**Background**

Laboratories and builders of vacuum equipment need to shut a chamber, gauge or pump off from a 1-inch vacuum line by hand, and sometimes to throttle it. They need a manual right-angle isolation valve with KF25 ports, delivered with a clamp for one port. It is a mid-priced catalogue product: cost matters, but a leak costs the user more.

**Goals**

- Seal and open with 1 bar across the valve in either direction; helium leak below 1e-9 mbar·l/s.
- Clear passage of at least 20 mm all the way through when fully open.
- Shut to open in at most 10 turns, with at most 1 N·m to shut it.
- Stay at any part-open setting unattended.
- Survive 1.5 N·m from a heavy hand at either end of travel.
- Let the user change the seals with the body left in the line.
- The clamp closes by hand, without tools, over a loose joint up to 11.3 mm thick at its rim.

**Constraints**

- Ports at 90° to ISO 2861 KF25: 40 mm outside, 3 mm rim, 15° back, 26.2 mm recess; 25.4 mm tube.
- At most 60 mm from the crossing of the port axes to each flange face. Lines are joined with flexible hose.
- At most 165 mm high above the lower flange face, at any setting.
- At most 0.8 kg with the clamp.
- Atmosphere down to 1e-8 mbar, air and nitrogen; room at 5 to 60 °C; body baked to 150 °C. No grease on the vacuum side.
- 3,000 a year.
- The maker is a machine shop that welds vacuum parts. It cannot pull branch collars out of a tube wall and has no face-grooving tool.

The designer's answer:

**What has to move without leaking**

The valve needs a closing piece that moves through the vacuum wall. A plain stem sliding in an O-ring is cheapest, but every stroke carries air and grease past the seal, and the brief forbids grease in the vacuum. I use a poppet on a bellows: no sliding seal faces the vacuum, and the screw can run greased in room air.

The stroke is 24 mm. A formed bellows that moves about 30% of its length would have to be 80 mm long. An edge-welded one of 45 folds in 0.1 mm 316L leaf works between 42.5 mm shut and 18.5 mm open, clear of its solid length of 45 × 2 × 0.1 = 9 mm. The formed one would raise the bonnet by about 37 mm and take the valve from 163 to 200 mm, over the limit.

The bellows is 34 mm outside and 22 mm inside, so it acts at about 28 mm diameter. I put the poppet's O-ring on the same 28 mm circle. Room air inside the bellows then pushes the poppet shut with 0.1 × π/4 × 28² = 62 N when the lower port is pumped. With air below it, the forces nearly cancel. Neither direction lifts the poppet off its seat.

**Stroke against turns**

The bore is 23 mm through both ports and the seat. The open poppet must not mask the side port: a stroke of 17 mm would leave only 13.9 mm under its face. A 20 mm gap needs 23.1 mm of stroke, and the O-ring hangs another 0.57 mm below the face. I took 24 mm, which leaves 20.3 mm under the ring. At 2 mm pitch that is 12 turns, over the limit of 10. A Tr10x3 thread would be quick enough, but its lead angle is 6.4°, and greased bronze at a friction of 0.1 holds only to 5.9°. The setting would then depend on friction elsewhere on the stem. So the thread is a special one of 2.5 mm pitch, 10 mm across and as deep as Tr10x2: 9.6 turns at a lead angle of 5.1°. The nut needs its own tap. The thread is still to be tried for holding against the air and the bellows' spring, whose force is to be measured.

The stroke costs height more than once: the bellows and the poppet's boss need room for it under the bonnet, and the knob rises by it. With a 19 mm hub under the knob the open valve would stand 168 mm high, over the limit of 165. The hub is therefore 14 mm long, and the valve 163 mm high.

**Closing by hand**

The poppet's O-ring is 25.07 x 2.62 mm FKM in a groove 2.05 mm deep, so it is squeezed 21% when the poppet's face meets the metal seat. That contact is the shut stop, so a heavy hand cannot crush the ring. I allow 450 N for the squeeze, about 5 N per mm of seal.

The stem is 17-4PH in a fixed bronze nut; the two metals do not gall. It pushes through a small pivot on a bronze pad. The pivot's end face is 4.3 mm across, so it adds little drag. At a friction of 0.15 the knob needs 450 × (0.0045 × 0.247 + 0.15 × 0.00143) = 0.60 N·m.

A welded bellows must not be twisted. A bronze guide pressed into the bellows plate carries one spline, which runs in a keyway in the poppet's boss and takes the pivot's drag. Turning back, the stem's 14 mm collar lifts the poppet through a thrust washer and a circlip, until the boss meets the nut. This is the open stop.

At 1.5 N·m and a friction of only 0.1, the thrust on the seat is 1.5 / (0.0045 × 0.194 + 0.1 × 0.00143) = 1.5 kN. The pivot then presses its pad with 1,500 / 14.5 = 103 MPa, which is high for bronze; if the pad dents in the test, the pivot must be made wider. The four M4 screws carry 375 N each. The nut's shoulder sits under the bonnet, so this thrust seats the nut and does not pull it out.

**A body welded from inside**

Milling the body from solid would start with a block of about 82 x 57 x 91 mm, or 3.4 kg of stainless, for a valve that may weigh 0.8 kg. I weld turned pieces of 304L, fused without filler from the vacuum side, so that no crevice opens into the vacuum.

The shell is a turned cup, 41 mm outside and 38 mm inside, whose floor is the seat. The branch is the hard part. A plain tube coped onto the shell puts the weld in a sharp corner. The shop cannot pull a collar, so I turn the side tube with a flared end, coped to the shell's curve. It fills a round 28 mm window, stands on two small ledges there, and gives a weld between edges of similar thickness. The top flange is welded on first; with the floor, it keeps the shell round while the window is welded. The seat, top face and O-ring recess are cut after welding, because the heat moves them. The body is then electropolished.

Both flange faces stand 53 mm from the crossing.

**An insert that lifts out**

Bonnet, bellows plate, bellows, poppet and stem form one insert under four M4 screws. The 34 mm poppet and bellows pass the 38 mm bore. The plate's spigot centres the insert and carries a 37 x 2 mm O-ring, which seals in a recess 1.5 mm deep with the metal faces as its stop. The screw heads reach the edge of the 57 mm bonnet, so their counterbores break out through the rim. The bonnet is 6061, turned and anodised, with a small hole through which the bellows breathes.

The plate and poppet are turned from 316L, with thin lips for the bellows welds. The dovetail groove keeps the O-ring in when the valve opens: its throat is 2.38 mm against a 2.62 mm cord. With no face-grooving tool, the shop opens the groove on a helix with a small milling cutter and turns the undercuts with a hooked tool.

The knob is 60 mm phenolic, moulded round a brass insert. A set screw on a flat holds it to the stem.

**The clamp**

Two die-cast A380 halves wedge the joint with 15° flanks. They are the same casting turned over, with interleaved hinge fingers, so one die serves 6,000 a year. The flanks bear only within 30° of each crown; the groove then widens from 9.8 to 11.4 mm, so the ends clear a loose 11.3 mm joint. An M5 eye bolt swings into the fork of the other half, and a die-cast zinc wing nut draws it up. A gap of 1.6 mm between the lugs is left for the nut to close.

Screws, O-rings, circlip, spring pin and washer are bought to standard sizes.

**Order of assembly**

1. Weld the top flange, bottom tube and side tube to the shell, and the port flanges to the tubes; finish the seat and top; electropolish.
2. Weld the bellows to poppet and plate, and leak test.
3. Press in the guide with its spline already in the keyway, so the bellows stays untwisted. Add pad, stem and washer. Hold the bellows at its open length, so that the boss stands proud, and fit the circlip.
4. Screw the bonnet, with its nut, down over the stem; fit both O-rings; lower the insert and tighten the screws.
5. Fit the knob, helium test, apply the label, and fit the clamp.

**Check against the brief**

- Sealing and opening at 1 bar either way: the forces allow it; to be tested. Leak rate: to be tested.
- Clear passage of 20 mm: met. Ports and seat have 23 mm, and the open poppet leaves 20.3 mm under its O-ring.
- Turns: met, 9.8 with end play. Shutting torque: by calculation 0.60 N·m for the O-ring alone. The limit of 1 N·m carries about 750 N, so the forces of O-ring and bellows together are to be measured against that.
- Holding a setting: the thread holds by calculation at an assumed friction of 0.1, 5.1° against 5.9°. Below 0.085 it would not hold by itself, so the friction is to be measured, and the setting tried against the air and the bellows' spring.
- 1.5 N·m at both stops: to be tested; the pad, the circlip and the set screw on its flat come first.
- Seals changed in the line: met, with four screws.
- Clamp over a loose joint: the ends clear it by 0.1 mm as drawn; the casting's tolerance must be worked out, and the groove widened if it takes more. I estimate 4 mm of bolt thread in the nut at worst; to be tried.
- KF25 ports at 90°: met. Legs: met, 53 mm. Height: met, 163 mm fully open. Mass: met, about 760 g.
- Pressure range, air and nitrogen, room at 5 to 60 °C, and bake: stainless and FKM suit them all; outgassing and the label's adhesive are to be tested. Grease: met, all of it is on the air side.
- 3,000 a year: the processes suit it. Price: not costed.

Two more weak spots remain. The 53 mm legs will not replace a 50 mm elbow valve in rigid pipework. Also, when shut, only 3.9 mm of the boss is still in the guide, so the poppet can lean slightly until the flat seat squares it. A longer guide would soon hit the poppet's disc in the open position, where 1.8 mm is left.

design.py (build123d, millimetres) builds the pieces and their assembly, and ends with product, the parts list, where each made piece names the folder of its shop programs. Its other words: bodies: what moves as one, the first standing still; joins: how the copies of a body hold; joints: a tree, each at 0 in the pose drawn; after: joints that move first; holds_by: the pair that keeps a setting, or hand, or load; flexible: thin and springy; stops: copies that meet at the end of a range; loops: pins that close a linkage; springs: their two ends; order: each copy with the way it comes from, and how far; show: about six seconds of the product at work; set: formed after fitting; comes_out: pulls right out; slack: loose by nature, but captive; yearly: how many are made in a year; spec: the ratings, loads, sizes and flows of such a product; lead: screwed in along its way.

FILE: design.py
from math import asin, cos, degrees, radians, sin, tan

from build123d import *


# Ports: ISO 2861 KF25 on 1 inch tube
KF_D, KF_RIM, KF_RECESS_D, KF_RECESS, KF_SLOPE = 40, 3, 26.2, 2.5, tan(radians(15))
KF_L, KF_HUB_D, KF_BLEND = 12.7, 28, 1
KF_SOCKET = 2.5
TUBE_D, BORE = 25.4, 23
ELBOW = 53
EDGE, FIT = 0.3, 0.1  # broken edges; play in sockets and guides

# Clamp: KF25 groove; the two halves are alike
CLAMP_D, CLAMP_BORE, CLAMP_H = 50, 31, 17
GROOVE_W, GROOVE_D = 9.8, 44  # width at the flanges' rim, and root
BEARING_ARC, RAMP_ARC, END_RELIEF = 30, 20, 1.6  # a half bears either side of its crown; its ends clear an unsqueezed joint, 11.3 thick
HINGE_Y, KNUCKLE_R, FINGER_PLAY = 31, 6.5, 0.5
HINGE_HOLE, HINGE_PIN_D, HINGE_HEAD_D = 4, 3.9, 5.6
TAIL_BORE, TAIL_L = 2.8, 3.5  # hollow end of the hinge pin
LUG_END, LUG_W, LUG_GAP, FORK_ROOT, FORK_W = 40, 11.5, 1.6, 25, 5.4
BOLT_X, BOLT_Y, PIN_D, PIN_L = 5.3, 31.5, 3, 16
CAST_DRAFT, SLIDE_DRAFT, CAST_ROUND = 2, 1.5, 0.6
BOLT_D, BOLT_PITCH, BOLT_L, BOLT_THREAD, EYE_D, EYE_HOLE = 5, 0.8, 36, 22, 7.6, 3.2
WING_L, WING_SPAN, WING_T, WING_RIM, WING_SINK, WING_KNEE = 22, 18.5, 3.2, 1.6, 0.5, 12
WING_HUB_D, WING_HUB_L, WING_NOSE_D, WING_NOSE_L, PAD_W, PAD_L, PAD_T = 11, 3, 6.8, 21, 5.4, 15, 9.9
WING_THREAD, WING_BORE = 10, 5.2  # past its thread the nut is bored through for the bolt
FACE_Z = (CLAMP_H - GROOVE_W) / 2  # the bottom flange rests on the groove's lower flank
WASHER_X = FORK_W / 2 * tan(radians(CAST_DRAFT)) - LUG_W  # the washer bears on the fork's edges

# Welded body
SHELL_D, SHELL_BORE, SHELL_Z, SHELL_ROUND = 41, 38, 38, 1
PORT_Z, TUBE_FROM = FACE_Z + ELBOW, KF_L - KF_SOCKET
SADDLE_D, SADDLE_BLEND = 28, 2.4
SADDLE_STOP = 14  # from the shell's axis to the ledges that the side tube stands on
SEAT_D, SEAT_T, SEAT_SKIM, SOCKET = 35.5, 4, 0.3, 1  # the seat is skimmed into the shell's floor after welding
SEAT_Z, SIDE_REACH, TUBE_L = SHELL_Z + SEAT_T, ELBOW - TUBE_FROM, SHELL_Z + SOCKET - TUBE_FROM - FACE_Z
TOP_D, TOP_Z, TOP_T = 57, 89.5, 5
SHELL_L = TOP_Z + SOCKET - SHELL_Z
BONNET_SEAL_BORE, BONNET_CORD, GLAND, GLAND_D = 37, 2, 1.5, 43  # bonnet O-ring and its recess, which is cut after welding
LABEL_W, LABEL_H, LABEL_T, LABEL_Z = 29, 33, 0.15, 40.5

# Bonnet
PLATE_Z, PLATE_T = TOP_Z + TOP_T, 4
BONNET_Z, BONNET_T = PLATE_Z + PLATE_T, 9.5
SCREWS, SCREW_CIRCLE, SCREW_D, SCREW_L, SCREW_HOLE = 4, 50, 4, 14, 4.5
NOTCH_W, NOTCH = 8, 4.5
REGISTER_D, REGISTER, SPIGOT, LEAD_IN, BONNET_BORE = 33, 2, 1.2, 0.6, 24
VENT_D, VENT_R = 1.5, 14.5

# Poppet and bellows
STROKE, LIFT = 24, 20  # full stroke, and how far the valve stands open
BELLOWS_D, BELLOWS_BORE = 34, 22
LIP_T, RELIEF_W, RELIEF_D = 0.7, 1.1, 31.6  # weld lips
PLATE_NECK, DISC_T = 5, 5
SEAL_BORE, CORD, SEAL_R, SEAL_DEPTH = 25.07, 2.62, 14, 2.05  # O-ring AS568-120, stretched 1% and squeezed 21%
DOVETAIL_THROAT, DOVETAIL_DEPTH, DOVETAIL_ANGLE, DOVETAIL_LIP, DOVETAIL_CORNER = 2.38, 1.85, 35, 0.25, 0.5
UNDERCUT = (DOVETAIL_DEPTH - DOVETAIL_CORNER) * tan(radians(DOVETAIL_ANGLE)) + DOVETAIL_LIP * (1 - tan(radians(45 + DOVETAIL_ANGLE / 2)))
VENT_SLOT_W, VENT_SLOT, VENT_SLOT_R = 1.2, 1.2, 11
BOSS_D, POCKET_D, THRUST_T, THRUST_BORE, END_PLAY = 17.9, 15, 1, 10.2, 0.2
PIVOT_D, PIVOT_L, THRUST_PAD_T, THRUST_FLOOR = 5, 2.5, 4, 2  # the stem pushes on a small pivot, which drags little
CLIP_D, CLIP_SLOT, CLIP_T, CLIP_EDGE = 15.7, 1.1, 1, 1.4  # DIN 472, 15 x 1
CLIP_W, CLIP_LUG, CLIP_HOLE, CLIP_GAP = 2, 3.7, 1.7, 4.2
GUIDE_D, GUIDE_L, GUIDE_SEAT, GUIDE_PRESS = 20.8, 23.7, 5, 0.04
SPLINE_W, SPLINE_PLAY, SPLINE_BORE, KEYWAY_FLOOR = 3, 0.06, 16, 7.2  # the guide's spline keeps the poppet from turning
POPPET_Z, GUIDE_Z = SEAT_Z + LIFT, BONNET_Z - REGISTER
KEYWAY_FROM = GUIDE_Z - GUIDE_L - SEAT_Z - STROKE - FIT
BELLOWS_L = PLATE_Z - PLATE_NECK - POPPET_Z - DISC_T

# Drive: special 30 degree trapezoidal thread, 10 x 2.5, as deep as ISO 2904 Tr10x2
STEM_D, PITCH, ROOT_D, NUT_BORE, NUT_ROOT_D, ROOT_W = 10, 2.5, 7.5, 8, 10.5, 0.9
NUT_D, NUT_PRESS, NUT_CHAMFER, NUT_TOP = 20, 0.03, 1.3, BONNET_Z + BONNET_T + 3
SHOULDER_D, SHOULDER_T, STOP_Z = 23, 1.5, 101  # flanges of nut and guide; underside of the nut
COLLAR_D, COLLAR_T, NECK_D, NECK_L = 14, 2.5, 7, 6.5  # the neck leaves room for angled circlip pliers
SHOULDER_Z, POPPET_H = STOP_Z + SHOULDER_T, STOP_Z - STROKE - SEAT_Z
POCKET = CLIP_EDGE + CLIP_SLOT + END_PLAY + THRUST_T + COLLAR_T + PIVOT_L + THRUST_FLOOR
FLOOR_Z = POPPET_Z + POPPET_H - POCKET
STEM_Z = FLOOR_Z + THRUST_FLOOR + PIVOT_L  # underside of the collar

# Knob
KNOB_Z, HUB_D, HUB_H, KNOB_D, RIM_H, DOME = 132, 31, 14, 60, 12.5, 4
FLUTES, FLUTE_R, FLUTE_DEPTH, FLUTE_ROUND = 8, 8, 2.8, 2
KNOB_ROUND, KNOB_DRAFT, KNOB_TURN = 0.8, 1.5, 9
HOLLOW_W, HOLLOW_H = 7, 9
INSERT_D, INSERT_L, END_D, END_L, FLAT = 17, 24, 7, 15, 2.7
SET_D, SET_L, SET_Z, SET_HOLE = 5, 10, 8, 5.5
KEY_Z, KEY_W, KEY_D = 13, 3, 15  # groove that locks the insert in
THREAD_FROM, THREAD_TO = COLLAR_T + NECK_L, KNOB_Z - STEM_Z

SCREW_PLACES = PolarLocations(SCREW_CIRCLE / 2, SCREWS, 45).locations


def rim(part, d, z):
    """The round edges of diameter d at height z."""
    return [e for e in part.edges().filter_by(GeomType.CIRCLE) if abs(e.radius - d / 2) < 1e-4 and abs(e.arc_center.Z - z) < 1e-4]


def barrel(d, z0, z1, mode=Mode.ADD):
    """A cylinder on the z axis from z0 to z1."""
    add(Solid.make_cylinder(d / 2, z1 - z0, Plane.XY.offset(z0)), mode=mode)


def thread_groove(root_d, mouth_d):
    """One right-hand turn of a 30 degree groove, starting on +x at z = 0."""
    root, mouth = root_d / 2, mouth_d / 2
    wide = ROOT_W / 2 + abs(mouth - root) * tan(radians(15))
    with BuildPart() as groove:
        with BuildLine():
            Helix(PITCH, PITCH, root)
        with BuildSketch(Plane.XZ):
            Polygon((root, -ROOT_W / 2), (mouth, -wide), (mouth, wide), (root, ROOT_W / 2), align=None)
        sweep(is_frenet=True)
    return groove.part


def make_kf_flange():
    root = KF_RIM + (KF_D - KF_HUB_D) / 2 * KF_SLOPE
    with BuildPart() as flange:
        with BuildSketch(Plane.XZ):
            Polygon((BORE / 2, 0), (KF_D / 2, 0), (KF_D / 2, KF_RIM), (KF_HUB_D / 2, root), (KF_HUB_D / 2, KF_L), (BORE / 2, KF_L), align=None)
        revolve(axis=Axis.Z)
        barrel(KF_RECESS_D, 0, KF_RECESS, Mode.SUBTRACT)
        barrel(TUBE_D + FIT, TUBE_FROM, KF_L, Mode.SUBTRACT)
        fillet(rim(flange, KF_HUB_D, root), KF_BLEND)
        chamfer(rim(flange, KF_HUB_D, KF_L) + rim(flange, KF_D, 0), EDGE)
    return flange.part


def make_bottom_tube():
    with BuildPart() as tube:
        barrel(TUBE_D, 0, TUBE_L)
        barrel(BORE, 0, TUBE_L, Mode.SUBTRACT)
    return tube.part


def make_side_tube():
    with BuildPart() as tube:
        with Locations((0, 0, SIDE_REACH)):
            Cylinder(SHELL_D / 2, SHELL_L, rotation=(0, 90, 180))
        barrel(TUBE_D, 0, SIDE_REACH)
        fillet(tube.edges().filter_by(GeomType.BSPLINE), SADDLE_BLEND)
        with BuildSketch():
            Circle((SADDLE_D - FIT) / 2)
        extrude(amount=SIDE_REACH - SADDLE_STOP, mode=Mode.INTERSECT)
        with Locations((0, 0, SIDE_REACH)):
            Cylinder(SHELL_BORE / 2, SHELL_L, rotation=(0, 90, 180), mode=Mode.SUBTRACT)
        barrel(BORE, 0, SIDE_REACH, Mode.SUBTRACT)
    return tube.part


def make_shell():
    with BuildPart() as shell:
        barrel(SHELL_D, 0, SHELL_L)
        fillet(rim(shell, SHELL_D, 0), SHELL_ROUND)
        barrel(SHELL_BORE, SEAT_T + SEAT_SKIM, SHELL_L, Mode.SUBTRACT)
        barrel(SEAT_D, SEAT_T, SHELL_L, Mode.SUBTRACT)
        barrel(BORE, 0, SEAT_T, Mode.SUBTRACT)
        barrel(TUBE_D + FIT, 0, SOCKET, Mode.SUBTRACT)
        chamfer(rim(shell, BORE, SEAT_T), EDGE)
        with BuildSketch(Plane.YZ.offset(-SADDLE_STOP)), Locations((0, PORT_Z - SHELL_Z)):
            Circle(SADDLE_D / 2)
        extrude(amount=-SHELL_D, mode=Mode.SUBTRACT)
    return shell.part


def make_top_flange():
    with BuildPart() as flange:
        with BuildSketch():
            Circle(TOP_D / 2)
            Circle(SHELL_BORE / 2, mode=Mode.SUBTRACT)
            with Locations(SCREW_PLACES):
                Circle(SCREW_D / 2, mode=Mode.SUBTRACT)
        extrude(amount=TOP_T)
        barrel(SHELL_D + FIT, 0, SOCKET, Mode.SUBTRACT)
        barrel(GLAND_D, TOP_T - GLAND, TOP_T, Mode.SUBTRACT)
        chamfer(rim(flange, TOP_D, 0) + rim(flange, TOP_D, TOP_T) + rim(flange, GLAND_D, TOP_T), EDGE)
    return flange.part


def make_bellows_plate():
    lip = LIP_T - PLATE_NECK
    with BuildPart() as plate:
        with BuildSketch():
            Circle(TOP_D / 2)
            with Locations(SCREW_PLACES):
                Circle(SCREW_HOLE / 2, mode=Mode.SUBTRACT)
        extrude(amount=PLATE_T)
        barrel(SHELL_BORE - FIT, lip + RELIEF_W, 0)  # centres the plate; the O-ring is stretched onto it
        chamfer(rim(plate, SHELL_BORE - FIT, lip + RELIEF_W), LEAD_IN)
        barrel(RELIEF_D, lip, lip + RELIEF_W)
        barrel(BELLOWS_D, -PLATE_NECK, lip)
        barrel(BELLOWS_BORE, -PLATE_NECK, PLATE_T, Mode.SUBTRACT)
        barrel(REGISTER_D, PLATE_T - REGISTER, PLATE_T, Mode.SUBTRACT)
        chamfer(rim(plate, TOP_D, 0) + rim(plate, TOP_D, PLATE_T), EDGE)
    return plate.part


def make_bellows():
    with BuildPart() as bellows:  # the welded folds are drawn as their envelope
        barrel(BELLOWS_D, 0, BELLOWS_L)
        barrel(BELLOWS_BORE, 0, BELLOWS_L, Mode.SUBTRACT)
    return bellows.part


def dovetail():
    """Section of the poppet's seal groove, by radius and depth: its throat is narrower than the cord."""
    wide, flank = DOVETAIL_THROAT / 2 + UNDERCUT, DOVETAIL_DEPTH - DOVETAIL_CORNER
    wall = [(DOVETAIL_THROAT / 2, SEAL_DEPTH), (DOVETAIL_THROAT / 2, DOVETAIL_DEPTH), (wide, DOVETAIL_DEPTH), (wide, flank),
            (wide - flank * tan(radians(DOVETAIL_ANGLE)), 0), (wide, 0), (wide, -1)]
    with BuildSketch() as section:
        with Locations((SEAL_R, 0)):
            Polygon(*[(-r, z) for r, z in wall], *reversed(wall), align=None)
        fillet(section.vertices().sort_by_distance((SEAL_R, 0))[:2], DOVETAIL_LIP)
    return section.sketch


def make_poppet():
    lip, clip = DISC_T - LIP_T, POPPET_H - CLIP_EDGE
    with BuildPart() as poppet:
        barrel(BELLOWS_D, 0, lip - RELIEF_W)
        barrel(RELIEF_D, lip - RELIEF_W, lip)
        barrel(BELLOWS_D, lip, DISC_T)
        barrel(BOSS_D, DISC_T, POPPET_H)
        barrel(POCKET_D, POPPET_H - POCKET, POPPET_H, Mode.SUBTRACT)
        barrel(CLIP_D, clip - CLIP_SLOT, clip, Mode.SUBTRACT)
        chamfer(rim(poppet, BELLOWS_D, 0) + rim(poppet, BOSS_D, POPPET_H), EDGE)
        with BuildSketch(Plane.XZ):
            add(dovetail())
        revolve(axis=Axis.Z, mode=Mode.SUBTRACT)
        with BuildSketch():  # vents both undercuts through the lips, and stays clear of the floor that seals
            SlotCenterPoint((0, BELLOWS_D / 2), (0, VENT_SLOT_R), VENT_SLOT_W)
        extrude(amount=VENT_SLOT, mode=Mode.SUBTRACT)
        with BuildSketch(Plane.XZ.offset(-KEYWAY_FLOOR)):
            SlotCenterPoint((0, POPPET_H), (0, KEYWAY_FROM), SPLINE_W)
        extrude(amount=-BOSS_D, mode=Mode.SUBTRACT)
    return poppet.part


def guide_bore():
    """The guide's bore with its one spline."""
    with BuildSketch() as section:
        Circle((BOSS_D + FIT) / 2)
        Rectangle(SPLINE_W - SPLINE_PLAY, BOSS_D, align=(Align.CENTER, Align.MIN), mode=Mode.SUBTRACT)
        Circle(SPLINE_BORE / 2)
    return section.sketch


def make_guide():
    with BuildPart() as guide:
        barrel(BELLOWS_BORE + GUIDE_PRESS, -GUIDE_SEAT, 0)
        chamfer(rim(guide, BELLOWS_BORE + GUIDE_PRESS, -GUIDE_SEAT), EDGE)
        barrel(SHOULDER_D, 0, SHOULDER_T)
        barrel(GUIDE_D, -GUIDE_L, 0)
        with BuildSketch():
            add(guide_bore())
        extrude(amount=GUIDE_L, both=True, mode=Mode.SUBTRACT)
    return guide.part


def make_bonnet():
    with BuildPart() as bonnet:
        barrel(TOP_D, 0, BONNET_T)
        barrel(REGISTER_D - FIT, -SPIGOT, 0)
        barrel(NUT_D, -SPIGOT, BONNET_T, Mode.SUBTRACT)
        barrel(BONNET_BORE, -SPIGOT, SHOULDER_Z - BONNET_Z, Mode.SUBTRACT)
        chamfer(rim(bonnet, TOP_D, 0) + rim(bonnet, TOP_D, BONNET_T) + rim(bonnet, NUT_D, SHOULDER_Z - BONNET_Z), EDGE)
        with BuildSketch(Plane.XY.offset(BONNET_T)):
            with Locations(SCREW_PLACES):
                SlotCenterPoint((NOTCH_W / 2, 0), (0, 0), NOTCH_W)
        extrude(amount=-NOTCH, mode=Mode.SUBTRACT)
        with Locations(SCREW_PLACES):
            Hole(SCREW_HOLE / 2)
        with Locations((-VENT_R, 0)):
            Hole(VENT_D / 2)  # the inside of the bellows breathes here
    return bonnet.part


def make_drive_nut():
    top, groove = NUT_TOP - STOP_Z, thread_groove(NUT_ROOT_D, NUT_BORE - 0.4)
    with BuildPart() as nut:
        barrel(NUT_D + NUT_PRESS, SHOULDER_T, top)  # the knurl that locks it inside the bonnet is drawn smooth
        barrel(SHOULDER_D, 0, SHOULDER_T)  # its underside is the open stop
        barrel(NUT_BORE, 0, top, Mode.SUBTRACT)
        chamfer(rim(nut, NUT_D + NUT_PRESS, top), EDGE)
        chamfer(rim(nut, NUT_BORE, 0) + rim(nut, NUT_BORE, top), NUT_CHAMFER)
        for turn in range(-1, int(top / PITCH) + 1):
            add(Pos(0, 0, turn * PITCH) * groove, mode=Mode.SUBTRACT)
    return nut.part


def make_stem():
    end, lead_in, groove = THREAD_TO + END_L, (STEM_D - NUT_BORE) / 2, thread_groove(ROOT_D, STEM_D + 0.4)
    with BuildPart() as stem:
        barrel(STEM_D, THREAD_FROM, THREAD_TO)
        chamfer(stem.edges().filter_by(GeomType.CIRCLE), lead_in)
        for turn in range(int(THREAD_FROM / PITCH) - 1, int(THREAD_TO / PITCH) + 1):
            add(Pos(0, 0, turn * PITCH) * groove, mode=Mode.SUBTRACT)
        barrel(NECK_D, COLLAR_T, THREAD_FROM)
        barrel(COLLAR_D, 0, COLLAR_T)
        barrel(PIVOT_D - FIT, -PIVOT_L, 0)
        barrel(END_D - FIT / 2, THREAD_TO, end)
        chamfer(rim(stem, END_D - FIT / 2, end) + rim(stem, PIVOT_D - FIT, -PIVOT_L), EDGE)
        with Locations((0, FLAT, THREAD_TO + SET_Z)):
            Box(END_D, END_D, END_D, align=(Align.CENTER, Align.MIN, Align.CENTER), mode=Mode.SUBTRACT)
    return stem.part


def make_thrust_washer():
    with BuildPart() as washer:
        barrel(POCKET_D - 2 * FIT, 0, THRUST_T)
        Hole(THRUST_BORE / 2)
    return washer.part


def make_thrust_pad():
    with BuildPart() as pad:
        barrel(POCKET_D - 2 * FIT, 0, THRUST_PAD_T)
        barrel(PIVOT_D, THRUST_FLOOR, THRUST_PAD_T, Mode.SUBTRACT)
        chamfer(rim(pad, POCKET_D - 2 * FIT, 0), EDGE)
    return pad.part


def make_knob_insert(bored=True, tapped=True):
    with BuildPart() as insert:
        barrel(INSERT_D, 0, KEY_Z)  # knurled, drawn smooth
        barrel(KEY_D, KEY_Z, KEY_Z + KEY_W)
        barrel(INSERT_D, KEY_Z + KEY_W, INSERT_L)
        if bored:
            barrel(END_D, 0, END_L + 1, Mode.SUBTRACT)
        if tapped:
            with BuildSketch(Plane.XZ), Locations((0, SET_Z)):
                Circle(SET_D / 2)
            extrude(amount=-INSERT_D, mode=Mode.SUBTRACT)
    return insert.part


def make_knob(drilled=True):
    lean, crown, r = tan(radians(KNOB_DRAFT)), RIM_H + DOME, KNOB_D / 2
    hub, insert = HUB_D / 2 + HUB_H * lean, Pos(0, 0, -HUB_H) * make_knob_insert(bored=False, tapped=False)
    with BuildPart() as knob:
        with BuildSketch(Plane.XZ.rotated((0, 0, 180 / FLUTES))):
            with BuildLine():
                side = Polyline((0, crown), (0, 0), (r, 0), (r - RIM_H * lean, RIM_H))
                TangentArc(side @ 0, side @ 1, tangent=(1, 0))
            make_face()
        revolve(axis=Axis.Z)
        with PolarLocations(r + FLUTE_R - FLUTE_DEPTH, FLUTES, 180 / FLUTES):
            Cone(FLUTE_R - crown * lean, FLUTE_R + crown * lean, 2 * crown, mode=Mode.SUBTRACT)
        fillet([e for e in knob.edges() if e.bounding_box().size.Z > RIM_H / 2], FLUTE_ROUND)
        fillet([e for e in knob.edges() if e.bounding_box().size.Z < DOME / 2], KNOB_ROUND)
        Cone(HUB_D / 2, hub, HUB_H, align=(Align.CENTER, Align.CENTER, Align.MAX))
        fillet(rim(knob, HUB_D, -HUB_H), KNOB_ROUND)
        with BuildSketch(Plane.XZ) as hollow:  # cored underside
            with Locations((hub + 1, 0)):
                Trapezoid(HOLLOW_W, HOLLOW_H, 90 - 2 * KNOB_DRAFT, align=Align.MIN)
            fillet(hollow.vertices().group_by(Axis.Y)[-1], FLUTE_ROUND)
        revolve(axis=Axis.Z, mode=Mode.SUBTRACT)
        add(insert, mode=Mode.SUBTRACT)
        if drilled:
            with BuildSketch(Plane.XZ), Locations((0, SET_Z - HUB_H)):
                Circle(SET_HOLE / 2)
            extrude(amount=-HUB_D, mode=Mode.SUBTRACT)
    return knob.part


def make_label():
    with BuildPart() as label:
        with BuildSketch(Plane.XZ):
            with Locations((SHELL_D / 2, 0)):
                Rectangle(LABEL_T, LABEL_H, align=Align.MIN)
        revolve(axis=Axis.Z, revolution_arc=degrees(2 * LABEL_W / (SHELL_D + LABEL_T)))
    return label.part


def clamp_outline():
    """Ring, knuckle and lugs as one block, drafted from the middle plane."""
    r = CLAMP_D / 2
    lean = asin((r - KNUCKLE_R) / HINGE_Y)
    ring, knuckle = (r * cos(lean), r * sin(lean)), (KNUCKLE_R * cos(lean), HINGE_Y + KNUCKLE_R * sin(lean))
    with BuildPart() as block:
        with BuildSketch() as plan:
            with BuildLine():
                lug = Polyline((0, -LUG_END), (LUG_W, -LUG_END), (LUG_W, -(r ** 2 - LUG_W ** 2) ** 0.5))
                RadiusArc(lug @ 1, ring, -r)
                Line(ring, knuckle)
                RadiusArc(knuckle, (-KNUCKLE_R, HINGE_Y), -KNUCKLE_R)
                Polyline((-KNUCKLE_R, HINGE_Y), (-KNUCKLE_R, -LUG_END), (0, -LUG_END))
            make_face()
            fillet([v for v in plan.vertices() if abs(v.X - LUG_W) < 1e-4], 1.5)
        extrude(amount=CLAMP_H / 2, taper=CAST_DRAFT)
        fillet(block.faces().sort_by(Axis.Z)[-1].edges(), CAST_ROUND)
        mirror(about=Plane.XY)
    return block.part


def clamp_groove(relief, flare=0):
    """Half section of the 15 degree groove, wider by relief and deeper by flare."""
    flank = [(d / 2 + flare, (GROOVE_W + relief) / 2 + (KF_D - d) / 2 * KF_SLOPE) for d in (GROOVE_D, KF_HUB_D)]
    with BuildSketch() as section:
        Polygon(*flank, *[(r, -z) for r, z in reversed(flank)], align=None)
        fillet(section.vertices().group_by(Axis.X)[-1], CAST_ROUND)
    return section.sketch


def clamp_room(reach):
    """Bore and groove of one half; past the middle they run out straight and widen."""
    crown, ramp, relieved = (Plane.XZ.rotated((0, 0, angle)) for angle in (0, BEARING_ARC, BEARING_ARC + RAMP_ARC))
    with BuildPart() as room:
        for plane, relief, arc in ((crown, 0, BEARING_ARC), (relieved, END_RELIEF, 90 - BEARING_ARC - RAMP_ARC)):
            with BuildSketch(plane):
                add(clamp_groove(relief))
            revolve(axis=Axis.Z, revolution_arc=arc)
        for sections in (((ramp, 0, 0), (relieved, END_RELIEF, 0)), ((Plane.YZ, END_RELIEF, 0), (Plane.YZ.offset(-reach), END_RELIEF, 1))):
            for plane, relief, flare in sections:
                with BuildSketch(plane):
                    add(clamp_groove(relief, flare))
            loft(ruled=True)
        with BuildSketch():
            with BuildLine():
                bore = CenterArc((0, 0), CLAMP_BORE / 2, 0, 90)
                Polyline(bore @ 1, (-reach, CLAMP_BORE / 2 + 1), (-reach, 0), bore @ 0)
            make_face()
        extrude(amount=CLAMP_H, both=True)
        mirror(about=Plane.XZ)
    return room.part


def make_clamp_half(holes=True):
    lean, reach = tan(radians(SLIDE_DRAFT)), KNUCKLE_R + 0.7
    block, room = clamp_outline(), clamp_room(reach)
    with BuildPart() as half:
        add(block)
        with Locations((LUG_GAP / 2, 0)):  # gap between the lugs, for the nut to draw up
            Box(LUG_W, 2 * LUG_END, 2 * CLAMP_H, align=(Align.MAX, Align.MAX, Align.CENTER), mode=Mode.SUBTRACT)
        add(room, mode=Mode.SUBTRACT)
        with BuildSketch(Plane.XZ):  # room for the other half's two fingers
            for low, high in ((-CLAMP_H / 4, 0), (CLAMP_H / 4, CLAMP_H)):
                low, high, slope = low - FINGER_PLAY / 2, high + FINGER_PLAY / 2, reach * lean
                Polygon((-reach, low - slope), (reach, low + slope), (reach, high - slope), (-reach, high + slope), align=None)
        extrude(amount=-HINGE_Y - reach, mode=Mode.SUBTRACT)
        for x in (-1, CLAMP_D / 2):  # fork for the eye bolt
            with BuildSketch(Plane.YZ.offset(x)):
                with Locations((-LUG_END, 0)):
                    grow = 2 * (LUG_W - x) * lean
                    RectangleRounded(2 * (LUG_END - FORK_ROOT) + grow, FORK_W + grow, 1)
        loft(ruled=True, mode=Mode.SUBTRACT)
        if holes:
            with Locations(Plane((0, HINGE_Y, -CLAMP_H / 2), z_dir=(0, 0, -1))):
                CounterSinkHole(HINGE_HOLE / 2, HINGE_HEAD_D / 2, counter_sink_angle=90)
            with Locations((BOLT_X, -BOLT_Y)):
                Hole(PIN_D / 2)
    return half.part


def make_hinge_pin():
    r, head, end = HINGE_PIN_D / 2, (HINGE_HEAD_D - FIT) / 2, CLAMP_H / 2
    with BuildPart() as pin:
        with BuildSketch(Plane.XZ):
            Polygon((0, 0), (r, 0), (r, end - head + r), (head - 0.2, end - 0.2), (head - 0.2, end), (0, end), align=None)
        revolve(axis=Axis.Z)
        mirror(about=Plane.XY)
        with Locations(Plane((0, 0, -end), z_dir=(0, 0, -1))):  # the hollow tail is flared into its countersink, so the shank does not swell
            CounterSinkHole(TAIL_BORE / 2, HINGE_HOLE / 2, TAIL_L, 60)
    return pin.part


def make_eye_bolt():
    with BuildPart() as bolt:
        Sphere(EYE_D / 2)
        Box(EYE_D, BOLT_D + 2 * FIT, EYE_D, mode=Mode.INTERSECT)
        barrel(BOLT_D, 0, BOLT_L)
        chamfer(rim(bolt, BOLT_D, BOLT_L), 2 * EDGE)
        with Locations(Plane.XZ):
            Hole(EYE_HOLE / 2)
    return bolt.part


def make_wing_nut(holes=True):
    hub, tip, pad = WING_HUB_D / 2, WING_SPAN / 2, PAD_W / 2
    with BuildPart() as nut:
        with BuildSketch(Plane.XZ) as wing:
            Polygon((1, WING_HUB_L), (hub - 0.7, WING_HUB_L), (tip - 1.4, WING_KNEE), (tip, WING_L), (pad + 1.5, WING_L), (1, WING_L - 3), align=None)
            fillet([v for v in wing.vertices() if v.Y > WING_HUB_L and v.X > 1], 1.5 * WING_RIM)
        extrude(amount=WING_T / 2, taper=3 * CAST_DRAFT)
        with BuildSketch(Plane.XZ.offset(WING_T / 2)) as panel:  # sunk grip inside a raised rim
            Polygon((pad + 0.7, WING_HUB_L + WING_RIM), (tip - 2 * WING_RIM, WING_KNEE), (tip - 2, WING_L - WING_RIM), (pad + 0.7, WING_L - WING_RIM), align=None)
            fillet(panel.vertices(), 0.9)
        extrude(amount=-WING_SINK, taper=20, mode=Mode.SUBTRACT)
        mirror(about=Plane.YZ)
        for z, thick in ((WING_NOSE_L - PAD_L, PAD_T), (WING_NOSE_L - EDGE, WING_NOSE_D + EDGE)):  # pad between the wings, thinning to the tip
            with BuildSketch(Plane.XY.offset(z).rotated((CAST_DRAFT, 0, 0))):
                Trapezoid(PAD_W, thick / 2, 90 - 2 * CAST_DRAFT, rotation=180, align=(Align.CENTER, Align.MIN))
        loft()
        mirror(about=Plane.XZ)
        with BuildSketch(Plane.XZ):
            Polygon((0, 0), (hub, 0), (hub - 0.5, WING_HUB_L + 1), (WING_NOSE_D / 2, WING_NOSE_L), (0, WING_NOSE_L), align=None)
        revolve(axis=Axis.Z)
        if holes:
            barrel(BOLT_D, 0, WING_THREAD, Mode.SUBTRACT)
            barrel(WING_BORE, WING_THREAD, WING_L, Mode.SUBTRACT)
    return nut.part


def make_o_ring(bore, cord):
    with BuildPart() as ring:
        Torus((bore + cord) / 2, cord / 2)  # drawn free, also where it is stretched or squeezed
    return ring.part


def make_screw():
    with BuildPart() as screw:
        barrel(SCREW_D, -SCREW_L, 0)
        barrel(7, 0, SCREW_D)
        chamfer(rim(screw, 7, SCREW_D) + rim(screw, SCREW_D, -SCREW_L), 0.4)
        with BuildSketch(Plane.XY.offset(SCREW_D)):
            RegularPolygon(1.5, 6, major_radius=False)
        extrude(amount=-2.2, mode=Mode.SUBTRACT)
    return screw.part


def make_set_screw():
    with BuildPart() as screw:
        barrel(SET_D, -SET_L, 0)
        chamfer(rim(screw, SET_D, -SET_L), 0.6)
        with BuildSketch():
            RegularPolygon(1.25, 6, major_radius=False)
        extrude(amount=-3.9, mode=Mode.SUBTRACT)
    return screw.part


def make_washer():
    with BuildPart() as washer:
        barrel(10, 0, 1)
        Hole(5.3 / 2)
    return washer.part


def make_spring_pin():
    with BuildPart() as pin:
        barrel(PIN_D, -PIN_L, 0)
        chamfer(pin.edges().filter_by(GeomType.CIRCLE), 0.6, 0.3)
        Hole(PIN_D / 2 - 0.6)
        Box(0.36, PIN_D, PIN_L, align=(Align.CENTER, Align.MAX, Align.MAX), mode=Mode.SUBTRACT)
    return pin.part


def make_circlip():
    outer, across = CLIP_D / 2, CLIP_GAP / 2 + CLIP_HOLE
    reach = outer - CLIP_LUG + CLIP_HOLE
    turn = asin(across / reach)
    with BuildPart() as clip:
        with BuildSketch() as flat:
            Circle(outer + CLIP_W)
            with Locations((0, -0.2 * CLIP_W)):
                Circle(outer - 0.8 * CLIP_W, mode=Mode.SUBTRACT)  # the ring thins towards its lugs
            with Locations(Rot(0, 0, degrees(turn)) * Pos(-CLIP_GAP / 4, -outer)):
                Rectangle(2 * CLIP_HOLE + CLIP_GAP / 2, 2 * CLIP_LUG)
            mirror(about=Plane.YZ)
            Circle(outer, mode=Mode.INTERSECT)
            Rectangle(CLIP_GAP, CLIP_D, align=(Align.CENTER, Align.MAX), mode=Mode.SUBTRACT)
            fillet(flat.vertices(), 0.2 * CLIP_W)
            with Locations([(side * across, -reach * cos(turn)) for side in (-1, 1)]):
                Circle(CLIP_HOLE / 2, mode=Mode.SUBTRACT)
        extrude(amount=CLIP_T)
    return clip.part


if __name__ == "__main__":
    flange, screw, half = make_kf_flange(), make_screw(), make_clamp_half()
    bottom, side = Pos(0, 0, FACE_Z), Pos(-ELBOW, 0, PORT_Z) * Rot(0, 90, 0)
    knob, clamp = Pos(0, 0, KNOB_Z) * Rot(0, 0, KNOB_TURN), Pos(0, 0, CLAMP_H / 2)
    bolt = Plane((0, -BOLT_Y, CLAMP_H / 2), x_dir=(0, 1, 0), z_dir=(-1, 0, 0)).location
    assembly = Compound(children=[
        Pos(0, 0, SHELL_Z) * make_shell(),  # Shell-1
        Pos(0, 0, TOP_Z) * make_top_flange(),  # Top flange-1
        bottom * Pos(0, 0, TUBE_FROM) * make_bottom_tube(),  # Bottom tube-1
        side * Pos(0, 0, TUBE_FROM) * make_side_tube(),  # Side tube-1
        *[port * flange for port in (bottom, side)],  # KF flange
        Pos(0, 0, LABEL_Z) * Rot(0, 0, -90) * make_label(),  # Label-1
        Pos(0, 0, PLATE_Z - GLAND / 2) * make_o_ring(BONNET_SEAL_BORE, BONNET_CORD),  # Bonnet O-ring-1
        Pos(0, 0, PLATE_Z) * make_bellows_plate(),  # Bellows plate-1
        Pos(0, 0, POPPET_Z + DISC_T) * make_bellows(),  # Bellows-1
        Pos(0, 0, POPPET_Z) * make_poppet(),  # Poppet-1
        Pos(0, 0, POPPET_Z + SEAL_DEPTH - CORD / 2) * make_o_ring(SEAL_BORE, CORD),  # Poppet O-ring-1
        Pos(0, 0, GUIDE_Z) * make_guide(),  # Guide-1
        Pos(0, 0, FLOOR_Z) * make_thrust_pad(),  # Thrust pad-1
        Pos(0, 0, STEM_Z + COLLAR_T) * make_thrust_washer(),  # Thrust washer-1
        Pos(0, 0, POPPET_Z + POPPET_H - CLIP_EDGE - CLIP_T) * make_circlip(),  # Circlip-1
        Pos(0, 0, STEM_Z) * Rot(0, 0, KNOB_TURN) * make_stem(),  # Stem-1
        Pos(0, 0, STOP_Z) * Rot(0, 0, KNOB_TURN + 180 + 360 * (STOP_Z - STEM_Z) / PITCH) * make_drive_nut(),  # Drive nut-1
        Pos(0, 0, BONNET_Z) * make_bonnet(),  # Bonnet-1
        *[Pos(0, 0, BONNET_Z + BONNET_T - NOTCH) * place * screw for place in SCREW_PLACES],  # Bonnet screw
        knob * Pos(0, 0, HUB_H) * make_knob(),  # Knob-1
        knob * make_knob_insert(),  # Knob insert-1
        knob * Pos(0, FLAT + SET_L, SET_Z) * Rot(-90, 0, 0) * make_set_screw(),  # Set screw-1
        clamp * half,  # Clamp half-1
        clamp * Rot(0, 180, 0) * half,  # Clamp half-2
        clamp * Pos(0, HINGE_Y) * make_hinge_pin(),  # Hinge pin-1
        clamp * Pos(BOLT_X, -BOLT_Y, PIN_L / 2) * Rot(0, 0, 90) * make_spring_pin(),  # Spring pin-1
        Pos(BOLT_X, 0) * bolt * make_eye_bolt(),  # Eye bolt-1
        Pos(WASHER_X, 0) * bolt * make_washer(),  # Washer-1
        Pos(WASHER_X - 1, 0) * bolt * make_wing_nut(),  # Wing nut-1
    ])

SHUT, OPEN = -360 * LIFT / PITCH, 360 * (STROKE - LIFT) / PITCH
JAW_SHUT, JAW_OPEN, SWING, NUT_OFF = -1.3, 160, 210, 26 * 360
UP, DOWN, LEFT = [0, 0, 1], [0, 0, -1], [-1, 0, 0]
HINGE, EYE = [0, HINGE_Y, CLAMP_H / 2], [BOLT_X, -BOLT_Y, CLAMP_H / 2]

product = {
    "name": "KF25 manual angle isolation valve with clamp",
    "yearly": 3000,
    "pieces": {
        "Shell": {"folder": "shell", "material": "stainless steel 304L", "finish": "polished stainless"},
        "Top flange": {"folder": "top_flange", "material": "stainless steel 304L", "finish": "polished stainless"},
        "Bottom tube": {"folder": "bottom_tube", "material": "stainless steel 304L", "finish": "polished stainless"},
        "Side tube": {"folder": "side_tube", "material": "stainless steel 304L", "finish": "polished stainless"},
        "KF flange": {"folder": "kf_flange", "material": "stainless steel 304L", "finish": "polished stainless"},
        "Label": {"folder": "label", "material": "PET", "finish": "#34447c plastic", "flexible": True},
        "Bellows plate": {"folder": "bellows_plate", "material": "stainless steel 316L", "finish": "stainless"},
        "Bellows": {"folder": "bellows", "material": "stainless steel 316L", "finish": "stainless"},
        "Poppet": {"folder": "poppet", "material": "stainless steel 316L", "finish": "stainless"},
        "Guide": {"folder": "guide", "material": "bronze CuSn12", "finish": "bronze"},
        "Thrust pad": {"folder": "thrust_pad", "material": "bronze CuSn12", "finish": "bronze"},
        "Thrust washer": {"folder": "thrust_washer", "material": "bronze CuSn12", "finish": "bronze"},
        "Stem": {"folder": "stem", "material": "stainless steel 17-4PH", "finish": "stainless"},  # bar bought aged to H1150; thread, collar and pivot run in PFPE grease, which bears the bake
        "Drive nut": {"folder": "drive_nut", "material": "bronze CuSn12", "finish": "bronze"},
        "Bonnet": {"folder": "bonnet", "material": "aluminium 6061-T6", "finish": "aluminium"},
        "Knob": {"folder": "knob", "material": "bakelite", "finish": "black plastic"},
        "Knob insert": {"folder": "knob_insert", "material": "brass C360", "finish": "brass"},
        "Clamp half": {"folder": "clamp_half", "material": "aluminium A380", "finish": "aluminium"},
        "Hinge pin": {"folder": "hinge_pin", "material": "stainless steel 304", "finish": "stainless", "set": True},
        "Eye bolt": {"folder": "eye_bolt", "material": "free-cutting steel 11SMnPb30", "finish": "nickel",
                     "threads": [{"male": True, "d": BOLT_D, "pitch": BOLT_PITCH, "from": [0, 0, BOLT_L], "to": [0, 0, BOLT_L - BOLT_THREAD]}]},
        "Wing nut": {"folder": "wing_nut", "material": "zinc", "finish": "#868a80 nickel",
                     "threads": [{"male": False, "d": BOLT_D, "pitch": BOLT_PITCH, "from": [0, 0, 0], "to": [0, 0, WING_THREAD]}]},
        "Bonnet O-ring": {"bought": "ORING 37x2", "material": "rubber FKM"},
        "Poppet O-ring": {"bought": "ORING 25.07x2.62", "material": "rubber FKM"},
        "Bonnet screw": {"bought": "ISO4762 M4x14", "material": "stainless steel 304", "finish": "stainless"},
        "Set screw": {"bought": "ISO4026 M5x10"},
        "Washer": {"bought": "ISO7089 M5", "finish": "blackened steel"},
        "Circlip": {"bought": "bore circlip DIN 472 15 x 1, groove 15.7 x 1.1", "material": "spring steel", "finish": "blackened spring steel", "grams": 0.57, "flexible": True},
        "Spring pin": {"bought": "slotted spring pin ISO 8752 3 x 16, heavy duty, 6.32 kN", "material": "spring steel", "finish": "oiled spring steel", "grams": 0.53, "flexible": True},
    },
    "bodies": {
        "body": ["Shell-1"],
        "stem": ["Stem-1", "Knob-1", "Knob insert-1", "Set screw-1"],
        "poppet": ["Poppet-1", "Poppet O-ring-1", "Thrust pad-1", "Thrust washer-1", "Circlip-1"],  # pad and washer are free to turn
        "clamp": ["Clamp half-1", "Hinge pin-1", "Spring pin-1"],
        "jaw": ["Clamp half-2"],
        "bolt": ["Eye bolt-1"],
        "wing nut": ["Wing nut-1", "Washer-1"],  # the washer lies loose on the bolt
    },
    "joins": [
        ["Top flange-1", "Shell-1", "weld"],  # all body seams: TIG without filler, from inside
        ["Bottom tube-1", "Shell-1", "weld"], ["Side tube-1", "Shell-1", "weld"],
        ["KF flange-1", "Bottom tube-1", "weld"], ["KF flange-2", "Side tube-1", "weld"],
        ["Bellows-1", "Bellows plate-1", "weld"],
        ["Label-1", "Shell-1", "glue"], ["Drive nut-1", "Bonnet-1", "press"], ["Guide-1", "Bellows plate-1", "press"],
        ["Circlip-1", "Poppet-1", "snap"], ["Set screw-1", "Knob insert-1", "glue"],  # the glue is a removable thread-locker
        ["Knob-1", "Knob insert-1", "overmould"], ["Hinge pin-1", "Clamp half-1", "stake"], ["Spring pin-1", "Clamp half-1", "press"],
    ],
    "joints": [
        {"name": "knob", "type": "screw", "on": "body", "moves": "stem", "at": [0, 0, STOP_Z], "axis": UP, "pitch": PITCH, "range": [SHUT, OPEN]},
        {"name": "lift", "type": "slide", "on": "body", "moves": "poppet", "at": [0, 0, FLOOR_Z], "axis": UP, "range": [-LIFT, STROKE - LIFT]},
        # With no mating flange the clamp hangs loose, and can also shift along the axis; tightened on a joint it is fast
        {"name": "swivel", "type": "hinge", "on": "body", "moves": "clamp", "at": [0, 0, FACE_Z], "axis": UP, "slack": True, "holds_by": "hand"},
        {"name": "swing", "type": "hinge", "on": "clamp", "moves": "bolt", "at": EYE, "axis": UP, "range": [0, SWING], "after": {"wing nut": 1800}, "holds_by": "hand"},
        # The nut also goes nearly two turns past 0, drawing the jaw up to its stop
        {"name": "wing nut", "type": "screw", "on": "bolt", "moves": "wing nut", "at": EYE, "axis": LEFT, "pitch": BOLT_PITCH, "range": [0, NUT_OFF], "comes_out": True},
        {"name": "jaw", "type": "hinge", "on": "clamp", "moves": "jaw", "at": HINGE, "axis": DOWN, "range": [JAW_SHUT, JAW_OPEN], "after": {"wing nut": 1800, "swing": 100}, "holds_by": "hand"},
    ],
    "loops": [{"between": ["stem", "poppet"], "at": [0, 0, STEM_Z - PIVOT_L / 2], "axis": UP}],  # collar and thread have 0.4 of end play, a sixth of a turn
    "stops": [
        {"joint": "knob", "at": SHUT, "between": ["Poppet-1", "Shell-1"]},
        {"joint": "knob", "at": OPEN, "between": ["Poppet-1", "Drive nut-1"]},
        {"joint": "jaw", "at": JAW_SHUT, "between": ["Clamp half-2", "Clamp half-1"]},
        {"joint": "jaw", "at": JAW_OPEN, "between": ["Clamp half-2", "Clamp half-1"]},
        {"joint": "swing", "at": SWING, "between": ["Eye bolt-1", "Clamp half-1"]},
    ],
    "springs": [{"copy": "Bellows-1", "from": ["poppet", [0, 0, POPPET_Z + DISC_T]], "to": ["body", [0, 0, PLATE_Z - PLATE_NECK]]}],
    "order": [
        {"put": ["Shell-1"]},
        {"put": ["Top flange-1"], "from": UP, "travel": 10},  # first, while the shell is round; with the floor it keeps it so
        {"put": ["Bottom tube-1"], "from": DOWN, "travel": 10},
        {"put": ["Side tube-1"], "from": LEFT, "travel": 10},
        {"put": ["KF flange-1"], "from": DOWN, "travel": 10},
        {"put": ["KF flange-2"], "from": LEFT, "travel": 10},  # then seat, top face, O-ring recess and bore are turned on the weldment
        {"group": "bonnet", "steps": [{"put": ["Bonnet-1"]}, {"put": ["Drive nut-1"], "from": DOWN, "travel": 20}]},
        {"group": "insert", "steps": [
            {"put": ["Poppet-1"]},
            {"put": ["Bellows-1"], "from": UP, "travel": 37},
            {"put": ["Bellows plate-1"], "from": UP, "travel": 10},
            {"put": ["Guide-1"], "from": UP, "travel": 32},  # its spline enters the keyway before the seat grips, so the bellows is left untwisted
            {"put": ["Thrust pad-1"], "from": UP, "travel": 25},
            {"put": ["Stem-1"], "from": UP, "travel": 30},
            {"put": ["Thrust washer-1"], "from": UP, "travel": 60},
            {"put": ["Circlip-1"], "from": UP, "travel": 60},  # with the bellows held at its open length, the boss stands proud of plate and guide
            {"put": ["@bonnet"], "from": UP, "travel": 65, "lead": PITCH, "at": [0, 0, STOP_Z]},
            {"put": ["Bonnet O-ring-1"], "from": DOWN, "travel": 35},
            {"put": ["Poppet O-ring-1"], "from": DOWN, "travel": 10}]},
        {"put": ["@insert"], "from": UP, "travel": 40},
        {"put": [f"Bonnet screw-{n + 1}" for n in range(SCREWS)], "from": UP, "travel": 25},
        {"group": "knob", "steps": [{"put": ["Knob insert-1"]}, {"put": ["Knob-1"], "from": UP, "travel": 30}]},  # moulded round the insert
        {"put": ["@knob"], "from": UP, "travel": 20},
        {"put": ["Set screw-1"], "from": [-sin(radians(KNOB_TURN)), cos(radians(KNOB_TURN)), 0], "travel": 20},
        {"put": ["Label-1"], "from": [1, -1, 0], "travel": 20},
        # The clamp is pinned and riveted on the bench, then opened and shut round the flange
        {"group": "clamp half", "steps": [
            {"put": ["Clamp half-1"]},
            {"put": ["Eye bolt-1"], "from": [0, -1, 0], "travel": 20},
            {"put": ["Spring pin-1"], "from": UP, "travel": 20}]},
        {"put": ["@clamp half"], "from": [1, 0, 0], "travel": 50},
        {"put": ["Clamp half-2"], "from": LEFT, "travel": 40},
        {"put": ["Hinge pin-1"], "from": UP, "travel": 25},
        {"put": ["Washer-1"], "from": LEFT, "travel": 25},
        {"put": ["Wing nut-1"], "from": LEFT, "travel": 25},
    ],
    "show": [
        {"move": {"knob": SHUT}, "seconds": 2.5},
        {"move": {"knob": OPEN}, "seconds": 3},
        {"move": {"knob": 0}, "seconds": 1},
    ],
    "spec": {
        "mates": [["KF flange-1", "KF25 flange", [0, 0, FACE_Z], DOWN], ["KF flange-2", "KF25 flange", [-ELBOW, 0, PORT_Z], LEFT],
                  ["Clamp half-1", "KF25 clamp", [0, 0, CLAMP_H / 2], UP]],
        "vacuum": ["Shell-1"], "mbar": 1e-8, "bar": 1, "bake_c": 150, "range_c": [5, 60],
        "wetted": ["Shell-1", "Top flange-1", "Bottom tube-1", "Side tube-1", "KF flange-1", "KF flange-2",
                   "Bellows plate-1", "Bellows-1", "Poppet-1", "Poppet O-ring-1", "Bonnet O-ring-1"],
        "meets": ["air", "N2"], "size": [None, None, 163], "grams": 760,
        "flows": [{"of": "air", "bar": 1, "in": [4 - ELBOW, 0, PORT_Z], "out": [0, 0, FACE_Z + 4], "open": {"knob": OPEN}, "shut": {"knob": SHUT}, "bore": 22}],
        "work": [{"drive": "knob", "by": "hand", "out": "lift", "travel": STROKE, "newtons": 450}],
        "loads": [{"joint": "knob", "newton_metres": 1.5}, {"in": "Shell-1", "bar": 1}],
    },
}
